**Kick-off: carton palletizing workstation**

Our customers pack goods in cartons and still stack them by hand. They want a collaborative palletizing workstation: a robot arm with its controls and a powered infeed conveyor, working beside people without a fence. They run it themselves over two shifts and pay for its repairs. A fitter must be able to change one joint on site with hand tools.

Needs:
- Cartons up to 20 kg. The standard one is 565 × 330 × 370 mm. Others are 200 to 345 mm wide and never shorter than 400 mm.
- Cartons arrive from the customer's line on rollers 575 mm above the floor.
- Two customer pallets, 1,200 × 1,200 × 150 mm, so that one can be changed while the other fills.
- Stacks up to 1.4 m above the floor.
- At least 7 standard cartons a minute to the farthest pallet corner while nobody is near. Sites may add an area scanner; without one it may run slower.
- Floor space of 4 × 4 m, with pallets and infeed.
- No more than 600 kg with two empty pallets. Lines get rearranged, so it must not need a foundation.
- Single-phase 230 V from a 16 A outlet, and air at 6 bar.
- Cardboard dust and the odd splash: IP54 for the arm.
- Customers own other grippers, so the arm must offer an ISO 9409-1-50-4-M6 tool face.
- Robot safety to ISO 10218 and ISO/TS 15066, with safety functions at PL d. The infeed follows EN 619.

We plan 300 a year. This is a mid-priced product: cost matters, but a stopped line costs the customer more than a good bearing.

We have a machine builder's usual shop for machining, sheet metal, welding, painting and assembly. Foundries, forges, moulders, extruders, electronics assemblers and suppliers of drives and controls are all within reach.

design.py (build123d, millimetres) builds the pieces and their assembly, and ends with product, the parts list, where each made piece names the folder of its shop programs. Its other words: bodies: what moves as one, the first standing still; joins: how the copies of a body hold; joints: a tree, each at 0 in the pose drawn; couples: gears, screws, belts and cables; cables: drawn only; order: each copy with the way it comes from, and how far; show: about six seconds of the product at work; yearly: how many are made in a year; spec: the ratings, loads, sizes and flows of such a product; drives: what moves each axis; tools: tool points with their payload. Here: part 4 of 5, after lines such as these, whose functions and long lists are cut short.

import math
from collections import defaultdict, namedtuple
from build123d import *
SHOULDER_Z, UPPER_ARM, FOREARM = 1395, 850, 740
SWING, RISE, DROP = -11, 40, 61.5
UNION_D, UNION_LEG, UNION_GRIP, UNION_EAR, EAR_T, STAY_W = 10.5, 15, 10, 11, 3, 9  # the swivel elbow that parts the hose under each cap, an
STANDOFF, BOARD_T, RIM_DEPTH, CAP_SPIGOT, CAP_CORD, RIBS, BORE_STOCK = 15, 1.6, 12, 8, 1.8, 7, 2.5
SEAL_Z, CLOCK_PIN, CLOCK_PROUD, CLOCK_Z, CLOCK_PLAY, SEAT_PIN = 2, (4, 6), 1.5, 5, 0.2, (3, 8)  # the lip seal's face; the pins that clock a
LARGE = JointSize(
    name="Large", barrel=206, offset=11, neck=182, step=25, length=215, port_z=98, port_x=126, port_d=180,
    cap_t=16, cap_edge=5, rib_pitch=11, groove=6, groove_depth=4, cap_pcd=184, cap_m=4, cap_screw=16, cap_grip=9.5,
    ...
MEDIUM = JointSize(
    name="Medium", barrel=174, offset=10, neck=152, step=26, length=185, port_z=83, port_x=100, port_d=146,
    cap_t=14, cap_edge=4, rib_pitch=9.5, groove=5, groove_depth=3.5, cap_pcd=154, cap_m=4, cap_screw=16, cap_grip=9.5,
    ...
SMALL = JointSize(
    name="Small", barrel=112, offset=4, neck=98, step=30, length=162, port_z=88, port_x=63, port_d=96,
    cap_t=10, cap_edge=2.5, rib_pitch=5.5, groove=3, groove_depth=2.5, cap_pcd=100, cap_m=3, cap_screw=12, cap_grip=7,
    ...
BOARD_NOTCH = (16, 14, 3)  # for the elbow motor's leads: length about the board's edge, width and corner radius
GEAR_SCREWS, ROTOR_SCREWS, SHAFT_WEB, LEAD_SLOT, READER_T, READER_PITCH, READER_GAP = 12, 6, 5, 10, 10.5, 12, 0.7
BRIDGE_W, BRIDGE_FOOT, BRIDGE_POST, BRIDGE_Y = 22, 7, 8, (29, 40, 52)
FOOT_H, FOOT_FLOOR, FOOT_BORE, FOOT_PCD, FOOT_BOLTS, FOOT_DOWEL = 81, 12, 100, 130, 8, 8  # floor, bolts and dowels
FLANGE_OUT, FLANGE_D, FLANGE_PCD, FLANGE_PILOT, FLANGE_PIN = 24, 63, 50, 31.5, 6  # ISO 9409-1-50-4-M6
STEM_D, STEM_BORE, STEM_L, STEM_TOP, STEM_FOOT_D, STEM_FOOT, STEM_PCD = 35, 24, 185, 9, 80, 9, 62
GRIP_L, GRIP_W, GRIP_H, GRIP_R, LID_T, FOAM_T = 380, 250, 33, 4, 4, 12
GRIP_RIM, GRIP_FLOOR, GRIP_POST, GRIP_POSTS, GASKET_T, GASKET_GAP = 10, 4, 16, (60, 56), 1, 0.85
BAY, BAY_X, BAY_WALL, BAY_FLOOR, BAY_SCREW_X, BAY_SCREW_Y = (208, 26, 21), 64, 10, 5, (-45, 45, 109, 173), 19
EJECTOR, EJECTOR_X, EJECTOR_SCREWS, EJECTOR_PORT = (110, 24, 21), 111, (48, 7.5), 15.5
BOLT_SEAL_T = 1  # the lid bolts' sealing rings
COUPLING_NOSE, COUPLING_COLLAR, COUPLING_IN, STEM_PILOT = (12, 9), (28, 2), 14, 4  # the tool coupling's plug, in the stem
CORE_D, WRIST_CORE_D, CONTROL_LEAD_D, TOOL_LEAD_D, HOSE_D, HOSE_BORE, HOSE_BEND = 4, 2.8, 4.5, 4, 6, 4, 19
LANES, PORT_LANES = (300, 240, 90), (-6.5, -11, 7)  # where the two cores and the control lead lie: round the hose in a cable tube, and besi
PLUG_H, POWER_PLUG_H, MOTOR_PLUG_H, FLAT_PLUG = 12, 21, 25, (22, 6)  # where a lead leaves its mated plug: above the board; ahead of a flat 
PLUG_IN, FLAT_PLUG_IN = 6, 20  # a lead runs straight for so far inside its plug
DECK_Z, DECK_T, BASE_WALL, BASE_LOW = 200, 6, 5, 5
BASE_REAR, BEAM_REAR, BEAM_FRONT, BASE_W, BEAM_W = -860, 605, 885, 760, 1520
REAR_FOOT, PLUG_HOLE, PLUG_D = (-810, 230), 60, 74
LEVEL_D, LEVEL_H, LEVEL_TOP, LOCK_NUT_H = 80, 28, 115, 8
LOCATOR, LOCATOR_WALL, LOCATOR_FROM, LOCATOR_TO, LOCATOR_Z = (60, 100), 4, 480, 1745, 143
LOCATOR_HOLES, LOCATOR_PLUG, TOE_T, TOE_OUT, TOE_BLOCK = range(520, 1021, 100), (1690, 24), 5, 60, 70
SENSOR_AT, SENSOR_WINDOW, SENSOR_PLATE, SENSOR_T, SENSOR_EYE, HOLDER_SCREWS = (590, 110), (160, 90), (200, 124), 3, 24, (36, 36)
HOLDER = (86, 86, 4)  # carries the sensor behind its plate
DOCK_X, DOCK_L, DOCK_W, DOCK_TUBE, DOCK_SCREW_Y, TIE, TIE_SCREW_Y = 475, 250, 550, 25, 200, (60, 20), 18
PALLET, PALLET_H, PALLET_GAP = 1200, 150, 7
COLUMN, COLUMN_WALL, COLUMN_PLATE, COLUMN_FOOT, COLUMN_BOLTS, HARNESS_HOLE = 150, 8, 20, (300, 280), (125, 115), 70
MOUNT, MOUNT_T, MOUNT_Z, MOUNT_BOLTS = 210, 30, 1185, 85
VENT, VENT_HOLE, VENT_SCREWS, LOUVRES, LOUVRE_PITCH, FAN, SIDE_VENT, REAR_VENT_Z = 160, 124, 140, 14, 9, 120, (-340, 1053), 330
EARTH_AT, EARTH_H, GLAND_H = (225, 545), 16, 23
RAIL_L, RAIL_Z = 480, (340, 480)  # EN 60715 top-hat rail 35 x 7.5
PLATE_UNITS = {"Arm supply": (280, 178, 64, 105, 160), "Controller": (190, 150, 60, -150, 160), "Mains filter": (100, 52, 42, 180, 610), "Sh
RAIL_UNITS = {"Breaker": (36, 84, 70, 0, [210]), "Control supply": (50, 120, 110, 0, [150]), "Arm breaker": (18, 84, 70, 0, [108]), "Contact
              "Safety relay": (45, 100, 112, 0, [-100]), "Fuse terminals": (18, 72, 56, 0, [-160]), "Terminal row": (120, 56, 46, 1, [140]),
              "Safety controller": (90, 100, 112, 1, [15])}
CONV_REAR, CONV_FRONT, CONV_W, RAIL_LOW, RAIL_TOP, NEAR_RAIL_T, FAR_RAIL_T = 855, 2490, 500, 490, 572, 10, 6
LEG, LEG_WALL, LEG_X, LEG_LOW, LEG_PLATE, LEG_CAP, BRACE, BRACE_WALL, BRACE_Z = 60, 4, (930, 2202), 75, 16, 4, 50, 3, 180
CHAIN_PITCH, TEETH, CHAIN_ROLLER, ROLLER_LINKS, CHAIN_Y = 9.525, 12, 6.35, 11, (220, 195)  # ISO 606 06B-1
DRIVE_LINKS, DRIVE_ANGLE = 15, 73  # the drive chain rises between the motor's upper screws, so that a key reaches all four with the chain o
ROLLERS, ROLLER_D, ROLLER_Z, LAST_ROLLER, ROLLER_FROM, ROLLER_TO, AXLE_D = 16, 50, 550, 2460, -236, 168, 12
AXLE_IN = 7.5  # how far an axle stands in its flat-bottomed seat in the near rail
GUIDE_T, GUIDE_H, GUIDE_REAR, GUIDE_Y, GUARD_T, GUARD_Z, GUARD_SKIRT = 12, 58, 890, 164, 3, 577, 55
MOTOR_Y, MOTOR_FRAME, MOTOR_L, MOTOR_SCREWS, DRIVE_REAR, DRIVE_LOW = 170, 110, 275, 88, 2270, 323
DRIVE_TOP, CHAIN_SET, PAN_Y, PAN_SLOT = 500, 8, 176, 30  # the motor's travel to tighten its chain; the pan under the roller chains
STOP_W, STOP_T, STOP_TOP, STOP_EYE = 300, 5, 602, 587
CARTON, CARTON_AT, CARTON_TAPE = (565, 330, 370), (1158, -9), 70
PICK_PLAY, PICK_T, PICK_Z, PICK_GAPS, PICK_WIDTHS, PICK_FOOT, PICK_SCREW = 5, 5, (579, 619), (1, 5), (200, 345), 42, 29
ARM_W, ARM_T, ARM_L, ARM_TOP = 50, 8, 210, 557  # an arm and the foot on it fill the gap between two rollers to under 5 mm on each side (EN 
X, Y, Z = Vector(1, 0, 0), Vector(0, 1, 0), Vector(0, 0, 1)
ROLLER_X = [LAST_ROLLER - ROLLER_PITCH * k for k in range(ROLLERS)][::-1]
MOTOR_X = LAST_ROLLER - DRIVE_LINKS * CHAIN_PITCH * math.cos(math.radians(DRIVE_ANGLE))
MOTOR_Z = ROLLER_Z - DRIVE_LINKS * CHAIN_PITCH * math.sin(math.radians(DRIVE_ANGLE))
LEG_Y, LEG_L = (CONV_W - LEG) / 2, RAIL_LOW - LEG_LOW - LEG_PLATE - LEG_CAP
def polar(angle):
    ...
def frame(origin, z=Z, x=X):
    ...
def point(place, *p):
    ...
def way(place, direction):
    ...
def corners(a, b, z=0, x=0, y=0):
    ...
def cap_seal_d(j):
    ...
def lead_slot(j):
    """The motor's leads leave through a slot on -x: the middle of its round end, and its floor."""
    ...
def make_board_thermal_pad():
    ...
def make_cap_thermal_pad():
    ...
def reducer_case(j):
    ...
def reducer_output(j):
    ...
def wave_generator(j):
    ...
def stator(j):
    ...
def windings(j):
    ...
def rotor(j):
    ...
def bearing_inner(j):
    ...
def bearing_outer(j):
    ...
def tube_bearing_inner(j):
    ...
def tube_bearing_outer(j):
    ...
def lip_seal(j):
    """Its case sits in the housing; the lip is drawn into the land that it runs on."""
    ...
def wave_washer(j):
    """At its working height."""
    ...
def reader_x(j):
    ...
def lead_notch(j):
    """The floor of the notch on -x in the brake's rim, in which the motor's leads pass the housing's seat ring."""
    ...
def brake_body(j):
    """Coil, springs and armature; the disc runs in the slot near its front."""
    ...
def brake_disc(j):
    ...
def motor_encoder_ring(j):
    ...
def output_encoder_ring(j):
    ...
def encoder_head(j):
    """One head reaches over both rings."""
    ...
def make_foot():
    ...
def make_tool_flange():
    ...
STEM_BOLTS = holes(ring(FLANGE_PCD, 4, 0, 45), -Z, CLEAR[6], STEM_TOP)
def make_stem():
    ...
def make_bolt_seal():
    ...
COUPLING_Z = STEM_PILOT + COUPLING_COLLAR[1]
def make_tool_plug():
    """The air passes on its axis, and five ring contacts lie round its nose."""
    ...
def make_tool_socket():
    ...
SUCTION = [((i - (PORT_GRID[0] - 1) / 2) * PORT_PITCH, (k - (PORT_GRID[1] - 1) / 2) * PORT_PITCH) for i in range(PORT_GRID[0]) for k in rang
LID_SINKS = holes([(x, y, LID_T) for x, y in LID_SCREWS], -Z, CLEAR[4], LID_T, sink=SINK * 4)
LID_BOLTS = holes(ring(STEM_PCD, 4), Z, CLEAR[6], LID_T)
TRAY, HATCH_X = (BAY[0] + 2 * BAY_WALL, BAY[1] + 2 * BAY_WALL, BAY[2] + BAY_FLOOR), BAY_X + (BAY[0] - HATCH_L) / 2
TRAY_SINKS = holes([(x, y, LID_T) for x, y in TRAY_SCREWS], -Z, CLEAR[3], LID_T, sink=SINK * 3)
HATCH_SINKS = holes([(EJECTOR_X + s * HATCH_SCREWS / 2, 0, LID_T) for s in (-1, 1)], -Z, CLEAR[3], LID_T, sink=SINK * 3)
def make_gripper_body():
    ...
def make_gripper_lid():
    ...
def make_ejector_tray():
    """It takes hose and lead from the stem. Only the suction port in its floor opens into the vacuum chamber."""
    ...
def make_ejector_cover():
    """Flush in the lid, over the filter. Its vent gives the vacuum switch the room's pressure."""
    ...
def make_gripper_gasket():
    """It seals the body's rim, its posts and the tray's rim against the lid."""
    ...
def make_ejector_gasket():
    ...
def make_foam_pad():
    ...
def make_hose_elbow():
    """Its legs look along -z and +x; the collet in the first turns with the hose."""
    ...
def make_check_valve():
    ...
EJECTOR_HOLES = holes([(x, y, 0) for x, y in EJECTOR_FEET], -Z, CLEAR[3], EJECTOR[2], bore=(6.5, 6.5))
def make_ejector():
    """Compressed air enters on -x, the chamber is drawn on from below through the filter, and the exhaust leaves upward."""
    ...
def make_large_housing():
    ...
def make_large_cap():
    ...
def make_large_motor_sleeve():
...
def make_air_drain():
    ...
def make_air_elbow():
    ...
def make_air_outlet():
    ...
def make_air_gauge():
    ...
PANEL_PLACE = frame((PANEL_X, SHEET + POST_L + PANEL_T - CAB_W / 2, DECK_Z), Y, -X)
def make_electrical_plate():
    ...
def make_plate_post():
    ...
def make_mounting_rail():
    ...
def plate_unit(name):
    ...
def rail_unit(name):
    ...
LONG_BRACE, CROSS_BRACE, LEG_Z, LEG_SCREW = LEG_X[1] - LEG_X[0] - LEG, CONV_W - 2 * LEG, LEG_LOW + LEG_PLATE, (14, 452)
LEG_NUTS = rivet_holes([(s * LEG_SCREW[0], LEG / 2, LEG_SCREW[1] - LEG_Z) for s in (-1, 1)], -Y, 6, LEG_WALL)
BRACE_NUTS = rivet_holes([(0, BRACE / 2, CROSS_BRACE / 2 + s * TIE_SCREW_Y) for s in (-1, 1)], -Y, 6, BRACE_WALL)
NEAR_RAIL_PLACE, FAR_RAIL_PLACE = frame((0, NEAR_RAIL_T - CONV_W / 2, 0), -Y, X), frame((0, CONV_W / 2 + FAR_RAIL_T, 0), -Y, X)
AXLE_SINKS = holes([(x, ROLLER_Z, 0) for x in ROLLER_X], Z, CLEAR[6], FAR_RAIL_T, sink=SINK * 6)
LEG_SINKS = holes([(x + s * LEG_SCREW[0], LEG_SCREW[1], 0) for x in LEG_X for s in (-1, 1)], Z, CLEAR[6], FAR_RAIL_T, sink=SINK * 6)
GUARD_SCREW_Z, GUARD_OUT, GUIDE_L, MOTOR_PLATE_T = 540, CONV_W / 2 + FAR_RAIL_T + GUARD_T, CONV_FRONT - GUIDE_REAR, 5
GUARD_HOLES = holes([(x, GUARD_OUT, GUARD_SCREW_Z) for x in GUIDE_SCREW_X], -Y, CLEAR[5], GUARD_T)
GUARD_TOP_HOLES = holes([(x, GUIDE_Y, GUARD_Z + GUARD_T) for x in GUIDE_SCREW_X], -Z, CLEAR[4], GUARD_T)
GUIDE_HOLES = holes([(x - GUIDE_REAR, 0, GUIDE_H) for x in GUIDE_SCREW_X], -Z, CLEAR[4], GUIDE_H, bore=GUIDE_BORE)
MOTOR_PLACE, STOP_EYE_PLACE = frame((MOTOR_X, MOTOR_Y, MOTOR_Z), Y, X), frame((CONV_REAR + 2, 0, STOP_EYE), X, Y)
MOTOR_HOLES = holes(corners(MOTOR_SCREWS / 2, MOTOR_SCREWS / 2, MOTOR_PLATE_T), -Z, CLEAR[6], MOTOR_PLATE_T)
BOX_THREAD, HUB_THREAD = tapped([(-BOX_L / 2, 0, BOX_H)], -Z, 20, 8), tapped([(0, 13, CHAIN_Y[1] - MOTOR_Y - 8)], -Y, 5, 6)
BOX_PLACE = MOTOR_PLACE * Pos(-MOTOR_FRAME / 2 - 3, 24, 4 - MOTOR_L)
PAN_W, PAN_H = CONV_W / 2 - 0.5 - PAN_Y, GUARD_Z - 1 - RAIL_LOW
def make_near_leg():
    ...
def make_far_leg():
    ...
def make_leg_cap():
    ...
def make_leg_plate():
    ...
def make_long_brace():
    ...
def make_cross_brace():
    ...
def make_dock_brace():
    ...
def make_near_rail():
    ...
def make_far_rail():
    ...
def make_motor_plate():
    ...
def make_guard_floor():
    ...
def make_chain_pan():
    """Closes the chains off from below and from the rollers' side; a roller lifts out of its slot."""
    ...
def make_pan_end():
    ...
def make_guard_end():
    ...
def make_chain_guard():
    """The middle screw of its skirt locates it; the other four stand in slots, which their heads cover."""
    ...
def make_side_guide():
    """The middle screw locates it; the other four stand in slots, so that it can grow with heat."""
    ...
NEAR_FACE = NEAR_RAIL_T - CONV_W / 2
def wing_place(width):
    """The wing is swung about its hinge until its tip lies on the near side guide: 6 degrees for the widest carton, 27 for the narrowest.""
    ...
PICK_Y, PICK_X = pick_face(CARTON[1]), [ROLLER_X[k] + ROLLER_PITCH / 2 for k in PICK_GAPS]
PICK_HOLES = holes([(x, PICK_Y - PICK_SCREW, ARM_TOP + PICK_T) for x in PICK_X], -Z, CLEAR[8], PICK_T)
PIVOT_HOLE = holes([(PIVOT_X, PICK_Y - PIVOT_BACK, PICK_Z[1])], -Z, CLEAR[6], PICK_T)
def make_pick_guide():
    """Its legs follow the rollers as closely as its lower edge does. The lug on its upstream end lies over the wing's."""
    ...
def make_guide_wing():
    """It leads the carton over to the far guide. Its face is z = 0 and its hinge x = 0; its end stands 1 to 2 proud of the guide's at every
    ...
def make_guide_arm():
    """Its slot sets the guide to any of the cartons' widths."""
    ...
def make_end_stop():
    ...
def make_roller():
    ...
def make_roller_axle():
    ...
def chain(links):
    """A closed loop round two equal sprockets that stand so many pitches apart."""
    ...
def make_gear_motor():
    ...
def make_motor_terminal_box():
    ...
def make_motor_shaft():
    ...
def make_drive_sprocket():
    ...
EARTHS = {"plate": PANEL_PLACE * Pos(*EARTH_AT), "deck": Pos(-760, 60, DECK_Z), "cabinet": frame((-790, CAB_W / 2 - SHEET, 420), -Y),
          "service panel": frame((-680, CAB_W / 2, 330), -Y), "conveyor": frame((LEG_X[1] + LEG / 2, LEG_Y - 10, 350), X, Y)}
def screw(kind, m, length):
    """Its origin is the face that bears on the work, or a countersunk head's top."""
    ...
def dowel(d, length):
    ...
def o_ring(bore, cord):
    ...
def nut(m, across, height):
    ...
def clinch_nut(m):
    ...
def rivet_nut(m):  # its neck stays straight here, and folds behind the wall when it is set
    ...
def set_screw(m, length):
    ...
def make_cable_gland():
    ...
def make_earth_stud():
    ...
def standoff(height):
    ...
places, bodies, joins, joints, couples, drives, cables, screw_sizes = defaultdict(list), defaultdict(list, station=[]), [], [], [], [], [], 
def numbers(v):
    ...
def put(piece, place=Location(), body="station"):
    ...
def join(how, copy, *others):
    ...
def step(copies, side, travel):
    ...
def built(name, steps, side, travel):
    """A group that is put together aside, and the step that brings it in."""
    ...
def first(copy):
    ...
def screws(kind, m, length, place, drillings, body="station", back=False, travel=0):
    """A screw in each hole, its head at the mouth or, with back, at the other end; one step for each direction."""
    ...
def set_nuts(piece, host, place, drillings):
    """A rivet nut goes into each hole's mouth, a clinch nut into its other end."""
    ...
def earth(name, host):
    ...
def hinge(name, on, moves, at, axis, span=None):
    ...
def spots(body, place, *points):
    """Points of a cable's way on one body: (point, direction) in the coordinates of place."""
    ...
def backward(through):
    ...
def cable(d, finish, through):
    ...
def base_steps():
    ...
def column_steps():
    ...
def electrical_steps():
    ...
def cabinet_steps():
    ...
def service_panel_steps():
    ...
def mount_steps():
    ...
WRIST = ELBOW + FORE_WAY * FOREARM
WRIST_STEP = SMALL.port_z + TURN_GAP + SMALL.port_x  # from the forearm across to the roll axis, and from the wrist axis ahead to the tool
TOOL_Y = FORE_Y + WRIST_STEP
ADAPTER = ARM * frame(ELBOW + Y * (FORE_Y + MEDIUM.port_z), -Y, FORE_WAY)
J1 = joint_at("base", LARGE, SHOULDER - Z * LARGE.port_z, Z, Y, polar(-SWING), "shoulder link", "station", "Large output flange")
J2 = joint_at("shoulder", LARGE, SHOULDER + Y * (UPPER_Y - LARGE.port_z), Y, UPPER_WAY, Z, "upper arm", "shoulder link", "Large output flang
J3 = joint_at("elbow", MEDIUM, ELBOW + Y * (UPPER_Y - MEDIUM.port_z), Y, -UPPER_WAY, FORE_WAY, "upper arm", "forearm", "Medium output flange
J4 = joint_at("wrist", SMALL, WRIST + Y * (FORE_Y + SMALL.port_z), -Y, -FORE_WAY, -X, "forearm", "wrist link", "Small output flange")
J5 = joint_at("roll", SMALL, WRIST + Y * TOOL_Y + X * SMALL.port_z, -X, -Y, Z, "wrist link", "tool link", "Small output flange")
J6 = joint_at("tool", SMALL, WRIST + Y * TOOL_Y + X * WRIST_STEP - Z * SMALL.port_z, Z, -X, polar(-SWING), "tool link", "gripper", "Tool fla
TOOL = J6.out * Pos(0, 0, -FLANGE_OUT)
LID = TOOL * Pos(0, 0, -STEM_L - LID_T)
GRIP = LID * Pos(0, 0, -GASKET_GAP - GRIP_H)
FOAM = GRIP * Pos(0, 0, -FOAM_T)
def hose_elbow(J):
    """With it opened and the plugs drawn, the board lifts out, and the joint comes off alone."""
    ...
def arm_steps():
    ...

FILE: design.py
def gripper_steps():
    """The gripper is built and leak-tested on the bench. Four bolts hold it, and air and leads couple as it goes on."""
    socket = join("glue", put("Tool socket", TOOL, "gripper"), "Tool flange-1")
    pin = put("Tool dowel", TOOL * Pos(FLANGE_PCD / 2, 0, -4), "gripper")
    body = put("Gripper body", GRIP, "gripper")
    valves = [join("glue", put("Check valve", GRIP * Pos(x, y, 0), "gripper"), body) for x, y in SUCTION]
    suction = [first(body), step(valves, Z, 40), step(join("glue", put("Foam pad", FOAM, "gripper"), body), -Z, 10)]
    stem, under_lid, ejector, squeezed = put("Stem", TOOL, "gripper"), LID * Pos(0, 0, -BOLT_SEAL_T), LID * Pos(EJECTOR_X, 0), Pos(0, 0, -(GASKET_GAP + GASKET_T) / 2)
    bench = [first(stem), step(join("glue", put("Tool plug", TOOL, "gripper"), stem), Z, 20), step(put("Gripper lid", LID, "gripper"), -Z, 20),
             step([put("Bolt seal", under_lid * Pos(h.at), "gripper") for h in LID_BOLTS], -Z, 10), *screws("Cap", 6, 12, under_lid, LID_BOLTS, "gripper"),
             step(put("Gripper gasket", LID * squeezed, "gripper"), -Z, 10), step(put("Ejector tray", LID * Pos(BAY_X, 0, -GASKET_GAP - TRAY[2]), "gripper"), -Z, 10),
             *screws("Countersunk", 3, 10, LID, TRAY_SINKS, "gripper"), *built("suction plate", suction, -Z, 40), *screws("Countersunk", 4, 12, LID, LID_SINKS, "gripper"),
             step(put("Ejector gasket", ejector * Pos(0, 0, -EJECTOR[2]) * squeezed, "gripper"), Z, 30), step(put("Ejector", ejector, "gripper"), Z, 30),
             *screws("Cap", 3, 20, ejector, EJECTOR_HOLES, "gripper", travel=35), step(put("Ejector cover", LID, "gripper"), Z, 10), *screws("Countersunk", 3, 10, LID, HATCH_SINKS, "gripper")]
    return [step(socket, -Z, 30), step(pin, -Z, 15), *built("gripper", bench, -Z, 25), *screws("Cap", 6, 20, TOOL, STEM_BOLTS, "gripper", back=True)]


# ---------------------------------------------------------------- conveyor
def conveyor_frame_steps():
    stands = corners((LEG_X[1] - LEG_X[0]) / 2, LEG_Y, x=sum(LEG_X) / 2)
    legs = [put("Far leg" if p.Y > 0 else "Near leg", Pos(p + Z * LEG_Z)) for p in stands]
    plates, caps = ([join("weld", put(piece, Pos(p + Z * z)), leg) for p, leg in zip(stands, legs)] for piece, z in (("Leg plate", LEG_LOW), ("Leg cap", RAIL_LOW - LEG_CAP)))
    across = [frame((x, CROSS_BRACE / 2, z), -Y, X) for x in LEG_X for z in (BRACE_Z, RAIL_LOW - BRACE / 2)]
    crosses = [join("weld", put("Cross brace" if k else "Dock brace", place), *(legs[:2] if k < 2 else legs[2:])) for k, place in enumerate(across)]
    longs = [join("weld", put("Long brace", frame((LEG_X[0] + LEG / 2, s * LEG_Y, BRACE_Z), X, Y)), *legs[k::2]) for k, s in enumerate((-1, 1))]
    pan, rail = join("weld", put("Chain pan"), *caps[1::2]), join("weld", put("Near rail", NEAR_RAIL_PLACE), *caps[::2])
    arms = [join("weld", put("Guide arm", frame((x, NEAR_FACE, ARM_TOP - ARM_T), Z, Y)), rail) for x in PICK_X]
    steps = [first(legs[0]), step(crosses[:2], Y, 20), step(legs[1], Y, 20), step(longs, X, 20), step(legs[2:], X, 20), step(crosses[2:], X, 70), step(caps, Z, 20), step(plates, -Z, 20),
             step(rail, Z, 20), step(arms, Y, 20), step(join("weld", put("End stop"), crosses[1]), Z, 20), step(pan, Z, 20),
             step(join("weld", put("Pan end", frame((CONV_REAR, PAN_Y + PAN_W / 2, RAIL_LOW + PAN_H / 2), X, Y)), pan), -X, 20), earth("conveyor", legs[3]),
             set_nuts("Rivet nut M6", crosses[0], across[0], BRACE_NUTS), *[set_nuts("Rivet nut M6", leg, place, LEG_NUTS) for leg, place in zip(legs[1::2], places["Far leg"])]]
    for k, p in enumerate(stands, 1):
        steps += built(f"foot {k}", [first(put("Levelling foot", Pos(p))), step(put("Lock nut", Pos(p + Z * (LEG_LOW - LOCK_NUT_H))), Z, 55)], -Z, 50)
    return steps


def guide_steps(y, z):
    place = Pos(GUIDE_REAR, y, z)
    return [step(put("Side guide", place), Z, 20), *screws("Cap", 4, 25, place, GUIDE_HOLES, travel=70)]


def conveyor_steps():
    steps, rollers = conveyor_frame_steps(), []
    for k, x in enumerate(ROLLER_X, 1):
        place = frame((x, 0, ROLLER_Z), Y, X)
        rollers.append(put("Roller", place, f"roller {k}"))
        steps.append({"put": [put("Roller axle", place), rollers[-1]], "path": [numbers(Y * (AXLE_IN + 0.3)), numbers(Z * 60)]})
        hinge(f"roller {k}", "station", f"roller {k}", place.position, Y)
    steps += [step(put("Photo sensor", STOP_EYE_PLACE), -X, 10), *screws("Button", 3, 10, STOP_EYE_PLACE, sensor_holes(STOP_T))]
    nuts = [put("Pick guide nut", frame(h.at - Z * (PICK_T + ARM_T), -Z)) for h in PICK_HOLES]
    hinged = [first(put("Pick guide")), step(put("Guide wing", wing_place(CARTON[1])), -Z, 40), *screws("Button", 6, 20, Location(), PIVOT_HOLE),
              step(put("Hinge nut", frame(PIVOT_HOLE[0].at - Z * 2 * PICK_T, -Z)), -Z, 15)]
    steps += [*built("pick guide", hinged, Z, 80), *screws("Cap", 8, 25, Location(), PICK_HOLES), {"put": nuts, "path": [numbers(-Z * 90), numbers(-Y * 120)]}]
    rail = put("Far rail", FAR_RAIL_PLACE)
    bracket = join("weld", put("Motor plate"), rail)
    end = join("weld", put("Guard end", frame((CONV_FRONT - MOTOR_PLATE_T, (MOTOR_Y + CONV_W / 2) / 2, (DRIVE_LOW + GUARD_Z) / 2), X, Y)), rail, bracket)
    floor = join("weld", put("Guard floor", Pos((DRIVE_REAR + CONV_FRONT) / 2, (MOTOR_Y + CONV_W / 2 + FAR_RAIL_T) / 2, DRIVE_LOW - GUARD_T)), rail, bracket, end)
    motor, shaft, sprocket = put("Gear motor", MOTOR_PLACE), put("Motor shaft", MOTOR_PLACE, "conveyor drive"), put("Drive sprocket", MOTOR_PLACE, "conveyor drive")
    geared = [{"put": [motor, shaft, put("Motor terminal box", BOX_PLACE)]}, step(put("Cable gland", BOX_PLACE * Pos(BOX_THREAD[0].at)), Y, 10), step(sprocket, Y, 30),
              step(put("Set screw", MOTOR_PLACE * frame(HUB_THREAD[0].at - Y * 0.5, Y), "conveyor drive"), -Z, 10)]
    drive_side = [first(rail), step(bracket, -Y, 20), step(end, X, 20), step(floor, -Z, 20), *built("gear motor", geared, -Y, 50), *screws("Cap", 6, 16, MOTOR_PLACE, MOTOR_HOLES, travel=95)]
    hinge("conveyor", "station", "conveyor drive", MOTOR_PLACE.position, Y)
    drives.append({"joint": "conveyor", "by": [motor, shaft], "rated": 14, "peak": 22, "speed": 720, "brake": False})
    lead = put("Drive chain", frame((MOTOR_X, CHAIN_Y[1], MOTOR_Z), Y, (LAST_ROLLER - MOTOR_X, 0, ROLLER_Z - MOTOR_Z)))
    couples.append({"follows": f"roller {ROLLERS}", "drive": "conveyor", "between": [rollers[-1], sprocket], "belt": lead, "ratio": 1})
    loops = [put("Roller chain", frame((x, CHAIN_Y[k % 2], ROLLER_Z), Y, X)) for k, x in enumerate(ROLLER_X[:-1])]
    couples.extend({"follows": f"roller {k}", "drive": f"roller {k + 1}", "between": rollers[k - 1:k + 1], "belt": loops[k - 1], "ratio": 1} for k in range(ROLLERS - 1, 0, -1))
    steps += built("drive side", drive_side, Y, 400) + screws("Countersunk", 6, 25, FAR_RAIL_PLACE, LEG_SINKS) + screws("Countersunk", 6, 16, FAR_RAIL_PLACE, AXLE_SINKS)
    guard = [first(put("Chain guard")), *guide_steps(GUIDE_Y, GUARD_Z + GUARD_T), step([put("Guide nut", frame(h.at - Z * GUARD_T, -Z)) for h in GUARD_TOP_HOLES], -Z, 10)]
    steps += [{"put": [*loops, lead], "in_place": "opened"}, *built("guard", guard, Z, 60), *screws("Button", 5, 8, Location(), GUARD_HOLES), *guide_steps((GUIDE_T - CONV_W) / 2, RAIL_TOP)]
    return built("conveyor", steps, X, 200)

def dock_steps():
    z, half_x, half_y = DECK_Z + DOCK_TUBE / 2, DOCK_SHORT / 2, DOCK_LONG / 2
    bar_places = [frame((DOCK_X + s * half_x, s * half_y, z), Y * -s, X * s) for s in (-1, 1)]
    bars = [put("Dock bar", place) for place in bar_places]
    ends = [join("weld", put("Dock end", frame((DOCK_X - s * half_x, s * half_y, z), X * s, Y * s)), *bars) for s in (-1, 1)]
    tie_place = frame((DOCK_X + DOCK_L / 2, 0, DECK_Z + DOCK_TUBE - TIE[1] / 2), X, Y)
    tie = join("weld", put("Dock tie", tie_place), bars[1])
    steps = built("dock", [first(bars[0]), step(ends, Z, 30), step(bars[1], X, 30), step(tie, X, 20)], X, 700)
    steps += [s for place in bar_places for s in screws("Button", 6, 10, place, DOCK_HOLES, back=True, travel=40)]
    return steps + conveyor_steps() + screws("Button", 6, 20, tie_place, TIE_HOLES, back=True, travel=40)


def load_steps():
    middle = (BEAM_REAR - PALLET_GAP - PALLET / 2, BASE_W / 2 + PALLET_GAP + PALLET / 2)
    return [*[step(put("Pallet", Pos(middle[0], s * middle[1], 0)), -X, 1300) for s in (-1, 1)], step(put("Carton", Pos(*CARTON_AT, ROLLER_Z + ROLLER_D / 2), "gripper"), X, 1700)]


order = base_steps() + column_steps() + cabinet_steps() + electrical_steps() + service_panel_steps() + mount_steps() + arm_steps() + gripper_steps() + dock_steps() + load_steps()


def reach(x, y, z):
    """The joint values that put the foam's middle at x, y, z, level and square to the conveyor."""
    out, up = math.sqrt(x * x + y * y - TOOL_Y ** 2) - WRIST_STEP, z + WRIST.Z - FOAM.position.Z - SHOULDER_Z
    swing, span = math.degrees(math.atan2(y, x) - math.atan2(TOOL_Y, out + WRIST_STEP)), math.hypot(out, up)
    rise = math.degrees(math.atan2(up, out) + math.acos((UPPER_ARM ** 2 + span ** 2 - FOREARM ** 2) / (2 * UPPER_ARM * span)))
    drop = math.degrees(math.atan2(UPPER_ARM * math.sin(math.radians(rise)) - up, out - UPPER_ARM * math.cos(math.radians(rise))))
    values = {"base": swing - SWING, "shoulder": RISE - rise, "elbow": rise + drop - RISE - DROP, "wrist": DROP - drop, "roll": 0, "tool": SWING - swing}
    return {name: round(value, 2) for name, value in values.items()}


# ================================================================ cables and hose
def on_case(J, *points):
    return spots(J.case_link, J.case, *points)


def up_the_tube(J, k):
    """A lead from the flange to the board. It is laid loosely round the hose, so that it winds and unwinds as the joint turns."""
    j, out_x = J.size, way(J.case.inverse() * J.out, X)
    z0, z1, lay = j.out_z - j.web, j.board_z - 2, math.degrees(math.atan2(-out_x.Y, -out_x.X))
    middle = polar(LANES[k] + lay / 2) * j.lane
    return (spots(J.out_link, J.case, (polar(LANES[k] + lay) * j.lane + Z * z0, Z))
            + on_case(J, (middle + Z * (z0 + z1) / 2, Z * (z1 - z0) - Z.cross(middle) * math.radians(lay)), (polar(LANES[k]) * j.lane + Z * z1, Z)))


def down_to_port(J, y):
    """Between the board's edge and the wall."""
    j = J.size
    if j is SMALL:
        return on_case(J, *[((j.port_x - HOSE_BEND, y, z), -Z) for z in (j.board_z + 2, j.port_z + HOSE_BEND)])
    x = j.rear_d / 2 + 8.5
    return on_case(J, ((x, y, j.board_z - 4), -Z), ((x, y, j.port_z + 30), -Z), ((x + 30, y, j.port_z), X))


def hose_to_flange(J):
    j = J.size
    return spots(J.case_link, hose_elbow(J), ((0, 0, UNION_GRIP - UNION_LEG), -Z), ((0, 0, -UNION_LEG), -Z)) + spots(J.out_link, J.case, ((0, 0, j.out_z - j.web), -Z))


def hose_to_port(J):
    straight = [((J.size.rear_d / 2 - 20, 0, 0), X)] * (J.size is not SMALL)
    return spots(J.case_link, hose_elbow(J), ((UNION_LEG - UNION_GRIP, 0, 0), X), ((UNION_LEG, 0, 0), X), *straight) + down_to_port(J, 0)


def plug_exit(j, plug, shift=0):
    """Where a lead leaves a mated plug, and which way."""
    x, y, heading = j.board.plugs[plug]
    seat = Vector(x, y, j.board_z + BOARD_T)
    if heading is None:
        return seat + Y * shift + Z * (POWER_PLUG_H if "trunk" in plug else PLUG_H), Z
    return seat + polar(heading) * FLAT_PLUG[0] + polar(heading + 90) * shift + Z * FLAT_PLUG[1], polar(heading)


def through_plug(J, start):
    p, direction = start
    return on_case(J, (p - direction * (PLUG_IN if direction == Z else FLAT_PLUG_IN), direction), start)


def trunk_exit(J, role, k):
    return plug_exit(J.size, f"control {role}") if k == 2 else plug_exit(J.size, f"trunk {role}", 5 * k - 2.5)


def to_tube(J, start, k):
    """From an upright plug a lead arches over, and goes down past the hose stay."""
    j, (p, direction) = J.size, start
    inward = -Vector(p.X + 16 * (j is SMALL), p.Y).normalized()  # on the small board, beside the capacitors
    past_stay = [(inward * -(j.lane + 8) + Z * (j.stay_z - 1), inward * 0.4 - Z)] * (direction == Z)
    return through_plug(J, start) + on_case(J, *past_stay) + backward(up_the_tube(J, k))


def to_port(J, start, k):
    j, (p, direction), way_down = J.size, start, down_to_port(J, PORT_LANES[k])
    edge = Vector(j.board.x + j.board.d / 2 - 8, PORT_LANES[k], p.Z)
    arch = [((p + edge) / 2 + Z * (10 if direction == Z else 5.5), edge - p)] * (direction != X)
    return through_plug(J, start) + on_case(J, *arch) + way_down


def round_the_edge(J, plug, shift=0):
    """From under the board, round its edge, to a socket."""
    j, (p, direction) = J.size, plug_exit(J.size, plug, shift)
    middle = X * j.board.x
    outward = (Vector(p.X, p.Y) - middle).normalized()
    edge = middle + outward * (j.board.d / 2 + (3.5 if direction == Z else 10))
    return on_case(J, (edge - outward * 9 + Z * (j.brake_end + 5), outward), (edge + Z * (j.board_z - 1), Z), *[(edge + Z * p.Z, Z)] * (direction == Z)) + backward(through_plug(J, (p, direction)))


def up_the_notch(J, y):
    """A lead of the elbow's motor rises through the board's notch, and arches over into the upright plug."""
    j, b = J.size, J.size.board
    x, plug, top = b.x - (b.d - BOARD_NOTCH[0]) / 2 - j.motor_lead, b.plugs["motor"][0], j.board_z + BOARD_T + MOTOR_PLUG_H
    return on_case(J, ((x + 10, y, j.brake_end + 5), -X), ((x, y, j.board_z), Z), ((x, y, top), Z), (((x + plug) / 2, y, top + (plug - x) / 2), X), ((plug, y, top), -Z), ((plug, y, top - FLAT_PLUG_IN), -Z))


def joint_leads(J):
    j, d = J.size, J.size.motor_lead

    def through_notch(y, out):
        return on_case(J, ((lead_slot(j)[0] - out, y, j.bearing_z - 1.5), Z), *[((lead_notch(j) - d / 2 - 0.3 - out, y, z), Z) for z in (j.brake_z + 1, j.brake_end - 4)])

    for y in (-d - 0.2, 0, d + 0.2):
        cable(d, "orange rubber", through_notch(y, 0) + (up_the_notch(J, y) if j is MEDIUM else round_the_edge(J, "motor", y if j is SMALL else -y)))
    cable(1.4, "white rubber", through_notch(-3, d) + round_the_edge(J, "thermistor"))
    side = Vector(*j.board.plugs["brake"][:2]).normalized()
    cable(2, "red rubber", on_case(J, (side * (j.rear_d / 2 - 12) + Z * j.brake_end, side + Z)) + round_the_edge(J, "brake"))
    head = point(Rot(0, 0, j.reader_turn), reader_x(j), 0, j.brake_end + 5) - Y * (READER_PITCH / 2 + 4)
    cable(2.5, "grey rubber", on_case(J, (head, -Y), *[(head - Y * 26, -Y)] * (j is not SMALL)) + round_the_edge(J, "encoder")[j is not SMALL:])


def along_link(J, y):
    """In a link tube, beyond the port of J."""
    return on_case(J, ((J.size.port_x + 300, 0, J.size.port_z + 2 * y), X))


def through_forearm(y):
    adapter = spots("forearm", ADAPTER, ((6, y, MEDIUM.step + 10), Z), ((MEDIUM.port_x - 20, y, MEDIUM.port_z), X))
    return adapter + backward(along_link(J4, y)) + on_case(J4, ((SMALL.port_x, y, SMALL.port_z), -X))


def through_column(side, offset=0):
    y = side * HARNESS_Y + offset
    return spots("station", Location(), ((-COLUMN / 2 - 25, y, HARNESS_Z), X), ((-COLUMN / 2 + 20, y, HARNESS_Z), X), *[((0, 6 * side + offset, z), Z) for z in (HARNESS_Z + 90, MOUNT_Z + MOUNT_T)])


def down_the_stem(y):
    """From the tool plug to the ejector."""
    z, top = -EJECTOR_PORT, STEM_L + LID_T + STEM_PILOT - COUPLING_IN + (0 if y else UNION_GRIP)
    return spots("gripper", LID, ((0, y, top), -Z), ((0, y, z + 24), -Z), ((24, 1.5 * y, z), X), ((EJECTOR_X - EJECTOR[0] / 2, 1.5 * y, z), X))


def terminal(name, top=1, shift=0, copy=0):
    """Where a lead leaves a unit's top or bottom terminals."""
    if name in PLATE_UNITS:
        _, height, depth, x, y = PLATE_UNITS[name]
    else:
        _, height, depth, rail, middles = RAIL_UNITS[name]
        x, y = middles[copy], RAIL_Z[rail]
    return spots("station", PANEL_PLACE, ((x + shift, y + top * (height / 2 - 7), 0.7 * depth), Z), ((x + shift, y + top * (height / 2 + 14), 150), Y * top + Z * 0.3))


def behind(place, depth=45):
    return spots("station", place, ((0, 0, -depth), -Z), ((0, 0, -depth - 25), -Z))


def from_stud(name, out=50, direction=None):
    return spots("station", EARTHS[name], ((0, 0, EARTH_H), Z)) + spots("station", Location(), ((point(EARTHS[name], 0, 0, out) + Vector(direction or (0, 0, 0)) * 20), direction or way(EARTHS[name], Z)))


def wire(d, colour, start, end, *between):
    cable(d, f"{colour} rubber", start + spots("station", Location(), *between) + backward(end))


def cabinet_wiring():
    wire(9, "black", behind(INLET_PLACE), behind(SWITCH_PLACE), ((-745, 65, 520), Z))
    wire(9, "black", spots("station", SWITCH_PLACE, ((4, 0, -45), -Z), ((10, 0, -70), (0.3, -0.3, -1))), terminal("Breaker"), ((-715, 45, 680), (0.3, 0.3, -1)))
    wire(7, "black", terminal("Breaker", -1), terminal("Mains filter", 1, 15), ((-700, 65, 680), Z))
    wire(7, "black", terminal("Mains filter", -1), terminal("Terminal row", 1, 25))
    wire(7, "black", terminal("Terminal row", -1, 35), terminal("Arm supply", 1, 35), ((-640, 60, 540), -Z))
    wire(5, "black", terminal("Terminal row", -1, 15), terminal("Control supply"))
    wire(5, "black", terminal("Terminal row", -1, -35), terminal("Contactor", 1, 0, 2))
    wire(9, "red", terminal("Arm supply", 1, -35), terminal("Arm breaker", -1))
    wire(9, "red", terminal("Arm breaker"), terminal("Contactor", -1, 10), ((-550, 65, 540), -Z))
    wire(9, "red", terminal("Contactor", 1), terminal("Contactor", 1, 0, 1))
    wire(9, "red", terminal("Contactor", -1, 10, 1), terminal("Shunt regulator", -1, 35), ((-400, 75, 640), Z))
    wire(9, "black", terminal("Arm supply", 1, -5), terminal("Shunt regulator", -1, 15), ((-545, 110, 520), Z), ((-400, 110, 660), Z + X))
    wire(4, "red", terminal("Arm supply", 1, -25), terminal("Fuse terminals", -1, -5), ((-420, 95, 470), X))
    wire(4, "yellow", terminal("Fuse terminals", -1, 5), terminal("Safety relay", -1, -10))
    wire(4, "yellow", behind(RELEASE_PLACE), terminal("Safety relay", 1, -10), ((-520, 95, 720), X))
    wire(5, "yellow", behind(SAFETY_PLACE), terminal("Safety relay", -1, 10), ((-560, 105, 440), X))
    wire(4, "blue", terminal("Control supply", -1), terminal("Controller", 1, 35), ((-480, 65, 450), X))
    wire(4, "blue", terminal("Control supply", -1, -15), terminal("Safety relay", -1, 5), ((-480, 80, 470), X))
    wire(4, "blue", terminal("Control supply", 1, -15), terminal("Safety controller", -1, 30))
    wire(5, "yellow", spots("station", SAFETY_PLACE, ((4, 0, -45), -Z), ((8, 8, -70), (0.3, 0.3, -1))), terminal("Safety controller", -1, 10), ((-580, 85, 500), X + Z))
    wire(4, "yellow", terminal("Safety controller", -1, -10), terminal("Safety relay", 1, 10))
    wire(5, "grey", terminal("Safety controller", -1, -30), terminal("Fuse terminals", 1, -5), ((-370, 60, 610), X))
    wire(4, "yellow", terminal("Safety relay", -1, -5), terminal("Contactor", -1, -10, 1))
    wire(4, "yellow", terminal("Contactor", -1, -10, 1), terminal("Contactor", -1, -10))
    wire(5, "grey", terminal("Controller", 1, -15), terminal("Input output module", -1, -25))
    wire(5, "grey", terminal("Controller", 1, -35), terminal("Fuse terminals", 1, -5), ((-260, 60, 520), Z))
    wire(3, "grey", terminal("Input output module", -1, 35), terminal("Safety relay", 1))
    wire(3, "yellow", terminal("Safety relay", -1), terminal("Contactor", -1, -10, 2))
    wire(6, "grey", behind(SCREEN_PLACE, 40), terminal("Controller", 1, 15), ((-520, 70, 900), X - Z), ((-310, 85, 620), -Z))
    for k, place in enumerate(BUTTON_PLACES):
        wire(4, "yellow" if k in (0, 2) else "grey", behind(place), terminal("Safety relay", 1, 5 * k - 5) if k in (0, 2) else terminal("Input output module", 1, 45 - 10 * k), ((-560, 20 + 12 * k, 915), X))
    for k, place in enumerate(LAMP_PLACES):
        wire(4, "grey", behind(place), terminal("Input output module", 1, -5 - 10 * k), ((-400, 30 + 20 * k, 930), -Z))
    wire(4, "blue", spots("station", VENT_PLACES[0], ((0, FAN / 2 - 3, -35), -Z)), terminal("Control supply", -1, 15), ((-720, 50, 440), X + Z))
    wire(4, "green", terminal("Terminal row", 1, 35), from_stud("plate", 130))
    wire(4, "green", terminal("Terminal row", -1, 25), from_stud("deck"), ((-700, 75, 520), -Z))
    wire(4, "green", terminal("Terminal row", -1, 5), from_stud("cabinet"), ((-690, 90, 540), -X - Z))
    wire(4, "green", from_stud("cabinet"), from_stud("service panel"), ((-620, 90, 480), X), ((-540, 90, 340), -Z))  # long enough to set the panel down
    gland = BOX_PLACE * Pos(BOX_THREAD[0].at)
    wire(4, "green", spots("station", gland, ((0, 3.8, -6), Z), ((0, 3.8, GLAND_H + 10), Z)), from_stud("conveyor", 26, (0.3, -1, 0)), ((DRIVE_REAR - 8, 120, 370), Y))
    inside, past_column = LEG_Y - LEG / 2 - 4, [((-170, 125, 560), X), ((180, FIELD_Y, 480), X - Z)]
    for k, (start, ends) in enumerate((
            (terminal("Input output module", -1, -5), [((BEAM_REAR + 70, 40, FIELD_Z), -Y), ((BEAM_REAR + 70, 80 - SENSOR_AT[0], SENSOR_AT[1]), -Y), ((BEAM_REAR + HOLDER[2] + 25, -SENSOR_AT[0], SENSOR_AT[1]), -X)]),
            (terminal("Input output module", -1, 5), [((BEAM_REAR + 70, 220, FIELD_Z), Y), ((BEAM_REAR + 70, SENSOR_AT[0] - 80, SENSOR_AT[1]), Y), ((BEAM_REAR + HOLDER[2] + 25, SENSOR_AT[0], SENSOR_AT[1]), -X)]),
            (terminal("Input output module", -1, 15), [((x, FIELD_Y - 3.8, FIELD_Z), X) for x in (BEAM_FRONT - 20, BEAM_FRONT + GLAND_H)]
             + [((LEG_X[0] + 36, inside - 6, BRACE_Z), Z), ((LEG_X[0], inside, 380), Z), ((CONV_REAR + 40, 130, RAIL_LOW - 50), (-0.2, -1, 0.3)), ((CONV_REAR - 8, 8, RAIL_LOW + 10), (-0.3, -0.2, 1)),
                ((CONV_REAR - 38, 0, STOP_EYE - 18), Z), ((CONV_REAR - 23, 0, STOP_EYE), X)]),
            (terminal("Contactor", -1, 0, 2), [((x, FIELD_Y + 2.2, FIELD_Z), X) for x in (BEAM_FRONT - 20, BEAM_FRONT + GLAND_H)]
             + [((LEG_X[0] + 160, inside + 5, BRACE_Z), X), ((LEG_X[1] - 90, inside + 5, BRACE_Z), X), ((LEG_X[1] - 34, inside, 250), Z), ((LEG_X[1] - 10, inside, 390), X + Z), ((DRIVE_REAR - 8, 120, 405), -Y),
                *[(point(gland, 0, -2.2, z), -Y) for z in (GLAND_H + 10, -6)]]))):
        y = FIELD_Y + 6 * k - 9
        shared = [((p[0], p[1] + 6 * k - 9, p[2]), d) for p, d in past_column] + [((FIELD_X, y, DECK_Z + 10), -Z), ((FIELD_X + 70, y, FIELD_Z), X), ((BEAM_REAR + 12, y, FIELD_Z), X)]
        cable(7 if k == 3 else 4, "light grey rubber", start + spots("station", Location(), *shared, *ends))


def arm_wiring():
    for J in (J1, J2, J3, J4, J5, J6):
        joint_leads(J)
    for k, colour in enumerate(("red", "black", "grey")):
        def tube(J, role):
            return to_tube(J, trunk_exit(J, role, k), k)

        def port(J, role):
            return to_port(J, trunk_exit(J, role, k), k)

        source = terminal("Fuse terminals", 1, 5) + spots("station", Location(), ((-230, 40, 800), Z)) if k == 2 else terminal("Shunt regulator", 1, -25 - 10 * k)
        runs = ((source + through_column(-1, 5 * k - 5), tube(J1, "in")), (port(J1, "out"), tube(J2, "in")), (port(J2, "out") + along_link(J2, PORT_LANES[k]), port(J3, "in")),
                (tube(J3, "out") + through_forearm(PORT_LANES[k]), port(J4, "in")), (tube(J4, "out"), port(J5, "in")), (tube(J5, "out"), port(J6, "in")))
        for run, (start, end) in enumerate(runs):
            cable(CONTROL_LEAD_D if k == 2 else CORE_D if run < 3 else WRIST_CORE_D, f"{colour} rubber", start + backward(end))
    cable(TOOL_LEAD_D, "black rubber", to_tube(J6, plug_exit(SMALL, "tool"), 0))
    cable(TOOL_LEAD_D, "black rubber", down_the_stem(-6))
    supply = spots("station", AIR_PLACE, ((0, 0, 0), -Z), ((0, 0, -40), -Z)) + spots("station", Location(), ((100, 110, 780), -X + Z * 0.5), ((-120, 100, HARNESS_Z - 10), -X - Y))
    in_socket = spots("gripper", TOOL, ((0, 0, COUPLING_Z + COUPLING_NOSE[1] + 1.5), Z))
    for start, end in ((supply + through_column(1), hose_to_flange(J1)), (hose_to_port(J1), hose_to_flange(J2)), (hose_to_port(J2), hose_to_port(J3)),
                       (hose_to_flange(J3) + through_forearm(0), hose_to_port(J4)), (hose_to_flange(J4), hose_to_port(J5)), (hose_to_flange(J5), hose_to_port(J6)),
                       (hose_to_flange(J6), in_socket), (down_the_stem(0), [])):
        cable(HOSE_D, "blue plastic", start + backward(end))


cabinet_wiring()
arm_wiring()


def copies(piece, name):
    return [place * piece for place in places[name]]


if __name__ == "__main__":
    assembly = Compound(children=[
        *copies(make_large_housing(), "Large housing"),  # Large housing
        *copies(make_large_cap(), "Large cap"),  # Large cap
        *copies(make_large_motor_sleeve(), "Large motor sleeve"),  # Large motor sleeve
        *copies(make_large_bearing_seat(), "Large bearing seat"),  # Large bearing seat
        *copies(make_large_rotor_ring(), "Large rotor ring"),  # Large rotor ring
        *copies(make_large_cable_tube(), "Large cable tube"),  # Large cable tube
        *copies(make_large_rotor_shaft(), "Large rotor shaft"),  # Large rotor shaft
        *copies(make_large_encoder_hub(), "Large encoder hub"),  # Large encoder hub
        *copies(make_large_heat_bridge(), "Large heat bridge"),  # Large heat bridge
        *copies(reducer_case(LARGE), "Large reducer case"),  # Large reducer case
        *copies(reducer_output(LARGE), "Large reducer output"),  # Large reducer output
        *copies(wave_generator(LARGE), "Large wave generator"),  # Large wave generator
        *copies(stator(LARGE), "Large stator"),  # Large stator
        *copies(windings(LARGE), "Large windings"),  # Large windings
        *copies(rotor(LARGE), "Large rotor"),  # Large rotor
        *copies(bearing_inner(LARGE), "Large bearing inner ring"),  # Large bearing inner ring
        *copies(bearing_outer(LARGE), "Large bearing outer ring"),  # Large bearing outer ring
        *copies(tube_bearing_inner(LARGE), "Large tube bearing inner ring"),  # Large tube bearing inner ring
        *copies(tube_bearing_outer(LARGE), "Large tube bearing outer ring"),  # Large tube bearing outer ring
        *copies(wave_washer(LARGE), "Large wave washer"),  # Large wave washer
        *copies(brake_body(LARGE), "Large brake"),  # Large brake
        *copies(brake_disc(LARGE), "Large brake disc"),  # Large brake disc
        *copies(motor_encoder_ring(LARGE), "Large motor encoder ring"),  # Large motor encoder ring
        *copies(output_encoder_ring(LARGE), "Large output encoder ring"),  # Large output encoder ring
        *copies(encoder_head(LARGE), "Large encoder head"),  # Large encoder head
        *copies(lip_seal(LARGE), "Large output seal"),  # Large output seal
        *copies(o_ring(cap_seal_d(LARGE), CAP_CORD), "Large cap seal"),  # Large cap seal
        *copies(make_medium_housing(), "Medium housing"),  # Medium housing
        *copies(make_medium_cap(), "Medium cap"),  # Medium cap
        *copies(make_medium_motor_sleeve(), "Medium motor sleeve"),  # Medium motor sleeve
        *copies(make_medium_bearing_seat(), "Medium bearing seat"),  # Medium bearing seat
        *copies(make_medium_rotor_ring(), "Medium rotor ring"),  # Medium rotor ring
        *copies(make_medium_cable_tube(), "Medium cable tube"),  # Medium cable tube
        *copies(make_medium_rotor_shaft(), "Medium rotor shaft"),  # Medium rotor shaft
        *copies(make_medium_encoder_hub(), "Medium encoder hub"),  # Medium encoder hub
        *copies(make_medium_heat_bridge(), "Medium heat bridge"),  # Medium heat bridge
        *copies(reducer_case(MEDIUM), "Medium reducer case"),  # Medium reducer case
        *copies(reducer_output(MEDIUM), "Medium reducer output"),  # Medium reducer output
        *copies(wave_generator(MEDIUM), "Medium wave generator"),  # Medium wave generator
        *copies(stator(MEDIUM), "Medium stator"),  # Medium stator
        *copies(windings(MEDIUM), "Medium windings"),  # Medium windings
        *copies(rotor(MEDIUM), "Medium rotor"),  # Medium rotor
        *copies(bearing_inner(MEDIUM), "Medium bearing inner ring"),  # Medium bearing inner ring
        *copies(bearing_outer(MEDIUM), "Medium bearing outer ring"),  # Medium bearing outer ring
        *copies(tube_bearing_inner(MEDIUM), "Medium tube bearing inner ring"),  # Medium tube bearing inner ring
        *copies(tube_bearing_outer(MEDIUM), "Medium tube bearing outer ring"),  # Medium tube bearing outer ring
        *copies(wave_washer(MEDIUM), "Medium wave washer"),  # Medium wave washer
        *copies(brake_body(MEDIUM), "Medium brake"),  # Medium brake
        *copies(brake_disc(MEDIUM), "Medium brake disc"),  # Medium brake disc
        *copies(motor_encoder_ring(MEDIUM), "Medium motor encoder ring"),  # Medium motor encoder ring
        *copies(output_encoder_ring(MEDIUM), "Medium output encoder ring"),  # Medium output encoder ring
        *copies(encoder_head(MEDIUM), "Medium encoder head"),  # Medium encoder head
        *copies(lip_seal(MEDIUM), "Medium output seal"),  # Medium output seal
        *copies(o_ring(cap_seal_d(MEDIUM), CAP_CORD), "Medium cap seal"),  # Medium cap seal
        *copies(make_small_housing(), "Small housing"),  # Small housing
        *copies(make_small_cap(), "Small cap"),  # Small cap
        *copies(make_small_motor_sleeve(), "Small motor sleeve"),  # Small motor sleeve
        *copies(make_small_bearing_seat(), "Small bearing seat"),  # Small bearing seat
        *copies(make_small_rotor_ring(), "Small rotor ring"),  # Small rotor ring
        *copies(make_small_cable_tube(), "Small cable tube"),  # Small cable tube
        *copies(make_small_rotor_shaft(), "Small rotor shaft"),  # Small rotor shaft
        *copies(make_small_encoder_hub(), "Small encoder hub"),  # Small encoder hub
        *copies(reducer_case(SMALL), "Small reducer case"),  # Small reducer case
        *copies(reducer_output(SMALL), "Small reducer output"),  # Small reducer output
        *copies(wave_generator(SMALL), "Small wave generator"),  # Small wave generator
        *copies(stator(SMALL), "Small stator"),  # Small stator
        *copies(windings(SMALL), "Small windings"),  # Small windings
        *copies(rotor(SMALL), "Small rotor"),  # Small rotor
        *copies(bearing_inner(SMALL), "Small bearing inner ring"),  # Small bearing inner ring
        *copies(bearing_outer(SMALL), "Small bearing outer ring"),  # Small bearing outer ring
        *copies(tube_bearing_inner(SMALL), "Small tube bearing inner ring"),  # Small tube bearing inner ring
        *copies(tube_bearing_outer(SMALL), "Small tube bearing outer ring"),  # Small tube bearing outer ring
        *copies(wave_washer(SMALL), "Small wave washer"),  # Small wave washer
        *copies(brake_body(SMALL), "Small brake"),  # Small brake
        *copies(brake_disc(SMALL), "Small brake disc"),  # Small brake disc
        *copies(motor_encoder_ring(SMALL), "Small motor encoder ring"),  # Small motor encoder ring
        *copies(output_encoder_ring(SMALL), "Small output encoder ring"),  # Small output encoder ring
        *copies(encoder_head(SMALL), "Small encoder head"),  # Small encoder head
        *copies(lip_seal(SMALL), "Small output seal"),  # Small output seal
        *copies(o_ring(cap_seal_d(SMALL), CAP_CORD), "Small cap seal"),  # Small cap seal
        *copies(make_elbow_adapter(), "Elbow adapter"),  # Elbow adapter
        *copies(make_large_output_flange(), "Large output flange"),  # Large output flange
        *copies(make_medium_output_flange(), "Medium output flange"),  # Medium output flange
        *copies(make_small_output_flange(), "Small output flange"),  # Small output flange
        *copies(make_tool_flange(), "Tool flange"),  # Tool flange
        *copies(make_shoulder_collar(), "Shoulder collar"),  # Shoulder collar
        *copies(make_upper_collar(), "Upper collar"),  # Upper collar
        *copies(make_elbow_collar(), "Elbow collar"),  # Elbow collar
        *copies(make_wrist_collar(), "Wrist collar"),  # Wrist collar
        *copies(make_upper_tube(), "Upper tube"),  # Upper tube
        *copies(make_forearm_tube(), "Forearm tube"),  # Forearm tube
        *copies(make_foot(), "Foot"),  # Foot
        *copies(make_stem(), "Stem"),  # Stem
        *copies(make_gripper_body(), "Gripper body"),  # Gripper body
        *copies(make_gripper_lid(), "Gripper lid"),  # Gripper lid
        *copies(make_ejector_tray(), "Ejector tray"),  # Ejector tray
        *copies(make_ejector_cover(), "Ejector cover"),  # Ejector cover
        *copies(make_mounting_plate(), "Mounting plate"),  # Mounting plate
        *copies(make_large_drive_board(), "Large drive board"),  # Large drive board
        *copies(make_medium_drive_board(), "Medium drive board"),  # Medium drive board
        *copies(make_small_drive_board(), "Small drive board"),  # Small drive board
        *copies(make_large_hose_stay(), "Large hose stay"),  # Large hose stay
        *copies(make_small_hose_stay(), "Small hose stay"),  # Small hose stay
        *copies(make_gripper_gasket(), "Gripper gasket"),  # Gripper gasket
        *copies(make_ejector_gasket(), "Ejector gasket"),  # Ejector gasket
        *copies(make_foam_pad(), "Foam pad"),  # Foam pad
        *copies(make_side_guide(), "Side guide"),  # Side guide
        *copies(make_deck(), "Deck"),  # Deck
        *copies(make_beam_deck(), "Beam deck"),  # Beam deck

        *copies(make_side_wall(), "Side wall"),  # Side wall
        *copies(make_cross_wall(), "Cross wall"),  # Cross wall
        *copies(make_beam_rear_wall(), "Beam rear wall"),  # Beam rear wall
        *copies(make_beam_front_wall(), "Beam front wall"),  # Beam front wall
        *copies(make_beam_end(), "Beam end"),  # Beam end
        *copies(make_column_pad(), "Column pad"),  # Column pad
        *copies(make_rear_foot_bar(), "Rear foot bar"),  # Rear foot bar
        *copies(make_front_foot_bar(), "Front foot bar"),  # Front foot bar
        *copies(make_locator_bracket(), "Locator bracket"),  # Locator bracket
        *copies(make_sensor_plate(), "Sensor plate"),  # Sensor plate
        *copies(make_sensor_holder(), "Sensor holder"),  # Sensor holder
        *copies(make_column(), "Column"),  # Column
        *copies(make_column_foot(), "Column foot"),  # Column foot
        *copies(make_column_head(), "Column head"),  # Column head
        *copies(make_junction_cover(), "Junction cover"),  # Junction cover
        *copies(make_locator_arm(), "Locator arm"),  # Locator arm
        *copies(make_locator_toe(), "Locator toe"),  # Locator toe
        *copies(make_toe_block(), "Toe block"),  # Toe block
        *copies(make_dock_bar(), "Dock bar"),  # Dock bar
        *copies(make_dock_end(), "Dock end"),  # Dock end
        *copies(make_dock_tie(), "Dock tie"),  # Dock tie
        *copies(make_near_side(), "Near side"),  # Near side
        *copies(make_far_side(), "Far side"),  # Far side
        *copies(make_column_cover(), "Column cover"),  # Column cover
        *copies(make_cabinet_roof(), "Cabinet roof"),  # Cabinet roof
        *copies(make_cabinet_front(), "Cabinet front"),  # Cabinet front
        *copies(make_service_panel(), "Service panel"),  # Service panel
        *copies(make_panel_hook(), "Panel hook"),  # Panel hook
        *copies(make_panel_handle(), "Panel handle"),  # Panel handle
        *copies(make_plate_post(), "Plate post"),  # Plate post
        *copies(make_electrical_plate(), "Electrical plate"),  # Electrical plate
        *copies(make_near_leg(), "Near leg"),  # Near leg
        *copies(make_far_leg(), "Far leg"),  # Far leg
        *copies(make_leg_plate(), "Leg plate"),  # Leg plate
        *copies(make_leg_cap(), "Leg cap"),  # Leg cap
        *copies(make_long_brace(), "Long brace"),  # Long brace
        *copies(make_cross_brace(), "Cross brace"),  # Cross brace
        *copies(make_dock_brace(), "Dock brace"),  # Dock brace
        *copies(make_near_rail(), "Near rail"),  # Near rail
        *copies(make_far_rail(), "Far rail"),  # Far rail
        *copies(make_end_stop(), "End stop"),  # End stop
        *copies(make_motor_plate(), "Motor plate"),  # Motor plate
        *copies(make_guard_end(), "Guard end"),  # Guard end
        *copies(make_guard_floor(), "Guard floor"),  # Guard floor
        *copies(make_chain_guard(), "Chain guard"),  # Chain guard
        *copies(make_chain_pan(), "Chain pan"),  # Chain pan
        *copies(make_pan_end(), "Pan end"),  # Pan end
        *copies(make_pick_guide(), "Pick guide"),  # Pick guide
        *copies(make_guide_wing(), "Guide wing"),  # Guide wing
        *copies(make_guide_arm(), "Guide arm"),  # Guide arm
        *copies(make_check_valve(), "Check valve"),  # Check valve
        *copies(make_ejector(), "Ejector"),  # Ejector
        *copies(make_bolt_seal(), "Bolt seal"),  # Bolt seal
        *copies(make_hose_elbow(), "Hose elbow"),  # Hose elbow
        *copies(standoff(STANDOFF), "Standoff"),  # Standoff
        *copies(standoff(BRIDGE_POST), "Short standoff"),  # Short standoff
        *copies(make_board_thermal_pad(), "Board thermal pad"),  # Board thermal pad
        *copies(make_cap_thermal_pad(), "Cap thermal pad"),  # Cap thermal pad
        *copies(dowel(*CLOCK_PIN), "Clocking pin"),  # Clocking pin
        *copies(dowel(*SEAT_PIN), "Sleeve pin"),  # Sleeve pin
        *copies(dowel(FOOT_DOWEL, 20), "Foot dowel"),  # Foot dowel
        *copies(dowel(FLANGE_PIN, 10), "Tool dowel"),  # Tool dowel
        *copies(make_cover_spacer(), "Cover spacer"),  # Cover spacer
        *copies(make_levelling_foot(), "Levelling foot"),  # Levelling foot
        *copies(nut(16, 24, LOCK_NUT_H), "Lock nut"),  # Lock nut
        *copies(nut(4, 7, 3.2), "Guide nut"),  # Guide nut
        *copies(nut(8, 13, 6.8), "Pick guide nut"),  # Pick guide nut
        *copies(nut(6, 10, 5.2), "Hinge nut"),  # Hinge nut
        *copies(set_screw(5, 5), "Set screw"),  # Set screw
        *copies(set_screw(3, 6), "Ring set screw"),  # Ring set screw
        *copies(clinch_nut(4), "Clinch nut M4"),  # Clinch nut M4
        *copies(clinch_nut(5), "Clinch nut M5"),  # Clinch nut M5
        *copies(rivet_nut(6), "Rivet nut M6"),  # Rivet nut M6
        *copies(rivet_nut(8), "Rivet nut M8"),  # Rivet nut M8
        *copies(make_cable_gland(), "Cable gland"),  # Cable gland
        *copies(hole_plug(PLUG_HOLE, PLUG_D, DECK_T), "Deck plug"),  # Deck plug
        *copies(hole_plug(LOCATOR_PLUG[1], LOCATOR_PLUG[1] + 8, LOCATOR_WALL), "Locator plug"),  # Locator plug
        *copies(grommet(FIELD_HOLE, DECK_T), "Deck grommet"),  # Deck grommet
        *copies(grommet(FIELD_HOLE, BASE_WALL), "Wall grommet"),  # Wall grommet
        *copies(grommet(HARNESS_D, COLUMN_WALL), "Column grommet"),  # Column grommet
        *copies(make_tool_plug(), "Tool plug"),  # Tool plug
        *copies(make_tool_socket(), "Tool socket"),  # Tool socket
        *copies(make_earth_stud(), "Earth stud"),  # Earth stud
        *copies(make_photo_sensor(), "Photo sensor"),  # Photo sensor
        *copies(make_touchscreen(), "Touchscreen"),  # Touchscreen
        *copies(make_stop_button(), "Stop button"),  # Stop button
        *copies(make_push_button(), "Start button"),  # Start button
        *copies(make_push_button(), "Reset button"),  # Reset button
        *copies(make_push_button(), "Power button"),  # Power button
        *copies(make_push_button(), "Pause button"),  # Pause button
        *copies(make_main_switch(), "Main switch"),  # Main switch
        *copies(make_mains_inlet(), "Mains inlet"),  # Mains inlet
        *copies(make_safety_socket(), "Safety socket"),  # Safety socket
        *copies(make_release_switch(), "Release switch"),  # Release switch
        *copies(make_lamp_base(), "Lamp base"),  # Lamp base
        *copies(make_lamp_dome(), "Lamp dome"),  # Lamp dome
        *copies(make_bulkhead_fitting(), "Bulkhead fitting"),  # Bulkhead fitting
        *copies(make_panel_nut(), "Panel nut"),  # Panel nut
        *copies(make_vent(), "Vent"),  # Vent
        *copies(make_fan(), "Fan"),  # Fan
        *copies(make_air_unit(), "Air unit"),  # Air unit
        *copies(make_air_knob(), "Air knob"),  # Air knob
        *copies(make_drip_dome(), "Drip dome"),  # Drip dome
        *copies(make_oil_bowl(), "Oil bowl"),  # Oil bowl
        *copies(make_filter_bowl(), "Filter bowl"),  # Filter bowl
        *copies(make_air_drain(), "Air drain"),  # Air drain
        *copies(make_air_elbow(), "Air elbow"),  # Air elbow
        *copies(make_air_gauge(), "Air gauge"),  # Air gauge
        *copies(make_air_outlet(), "Air outlet"),  # Air outlet
        *copies(make_mounting_rail(), "Mounting rail"),  # Mounting rail
        *copies(plate_unit("Arm supply"), "Arm supply"),  # Arm supply
        *copies(plate_unit("Controller"), "Controller"),  # Controller
        *copies(plate_unit("Mains filter"), "Mains filter"),  # Mains filter
        *copies(plate_unit("Shunt regulator"), "Shunt regulator"),  # Shunt regulator
        *copies(rail_unit("Breaker"), "Breaker"),  # Breaker
        *copies(rail_unit("Arm breaker"), "Arm breaker"),  # Arm breaker
        *copies(rail_unit("Control supply"), "Control supply"),  # Control supply
        *copies(rail_unit("Contactor"), "Contactor"),  # Contactor
        *copies(rail_unit("Safety relay"), "Safety relay"),  # Safety relay
        *copies(rail_unit("Safety controller"), "Safety controller"),  # Safety controller
        *copies(rail_unit("Fuse terminals"), "Fuse terminals"),  # Fuse terminals
        *copies(rail_unit("Terminal row"), "Terminal row"),  # Terminal row
        *copies(rail_unit("Input output module"), "Input output module"),  # Input output module
        *copies(make_roller(), "Roller"),  # Roller
        *copies(make_roller_axle(), "Roller axle"),  # Roller axle
        *copies(chain(ROLLER_LINKS), "Roller chain"),  # Roller chain
        *copies(chain(DRIVE_LINKS), "Drive chain"),  # Drive chain
        *copies(make_gear_motor(), "Gear motor"),  # Gear motor
        *copies(make_motor_shaft(), "Motor shaft"),  # Motor shaft
        *copies(make_motor_terminal_box(), "Motor terminal box"),  # Motor terminal box
        *copies(make_drive_sprocket(), "Drive sprocket"),  # Drive sprocket
        *copies(make_pallet(), "Pallet"),  # Pallet
        *copies(make_carton(), "Carton"),  # Carton
        *copies(screw("Cap", 8, 25), "Cap screw M8x25"),  # Cap screw M8x25
        *copies(screw("Button", 3, 8), "Button screw M3x8"),  # Button screw M3x8
        *copies(screw("Button", 5, 8), "Button screw M5x8"),  # Button screw M5x8
        *copies(screw("Cap", 12, 40), "Cap screw M12x40"),  # Cap screw M12x40
        *copies(screw("Button", 3, 6), "Button screw M3x6"),  # Button screw M3x6
        *copies(screw("Button", 4, 10), "Button screw M4x10"),  # Button screw M4x10
        *copies(screw("Cap", 4, 35), "Cap screw M4x35"),  # Cap screw M4x35
        *copies(screw("Cap", 4, 25), "Cap screw M4x25"),  # Cap screw M4x25
        *copies(screw("Button", 5, 10), "Button screw M5x10"),  # Button screw M5x10
        *copies(screw("Button", 6, 10), "Button screw M6x10"),  # Button screw M6x10
        *copies(screw("Button", 4, 6), "Button screw M4x6"),  # Button screw M4x6
        *copies(screw("Button", 6, 12), "Button screw M6x12"),  # Button screw M6x12
        *copies(screw("Button", 4, 8), "Button screw M4x8"),  # Button screw M4x8
        *copies(screw("Cap", 12, 35), "Cap screw M12x35"),  # Cap screw M12x35
        *copies(screw("Cap", 10, 30), "Cap screw M10x30"),  # Cap screw M10x30
        *copies(screw("Cap", 5, 70), "Cap screw M5x70"),  # Cap screw M5x70
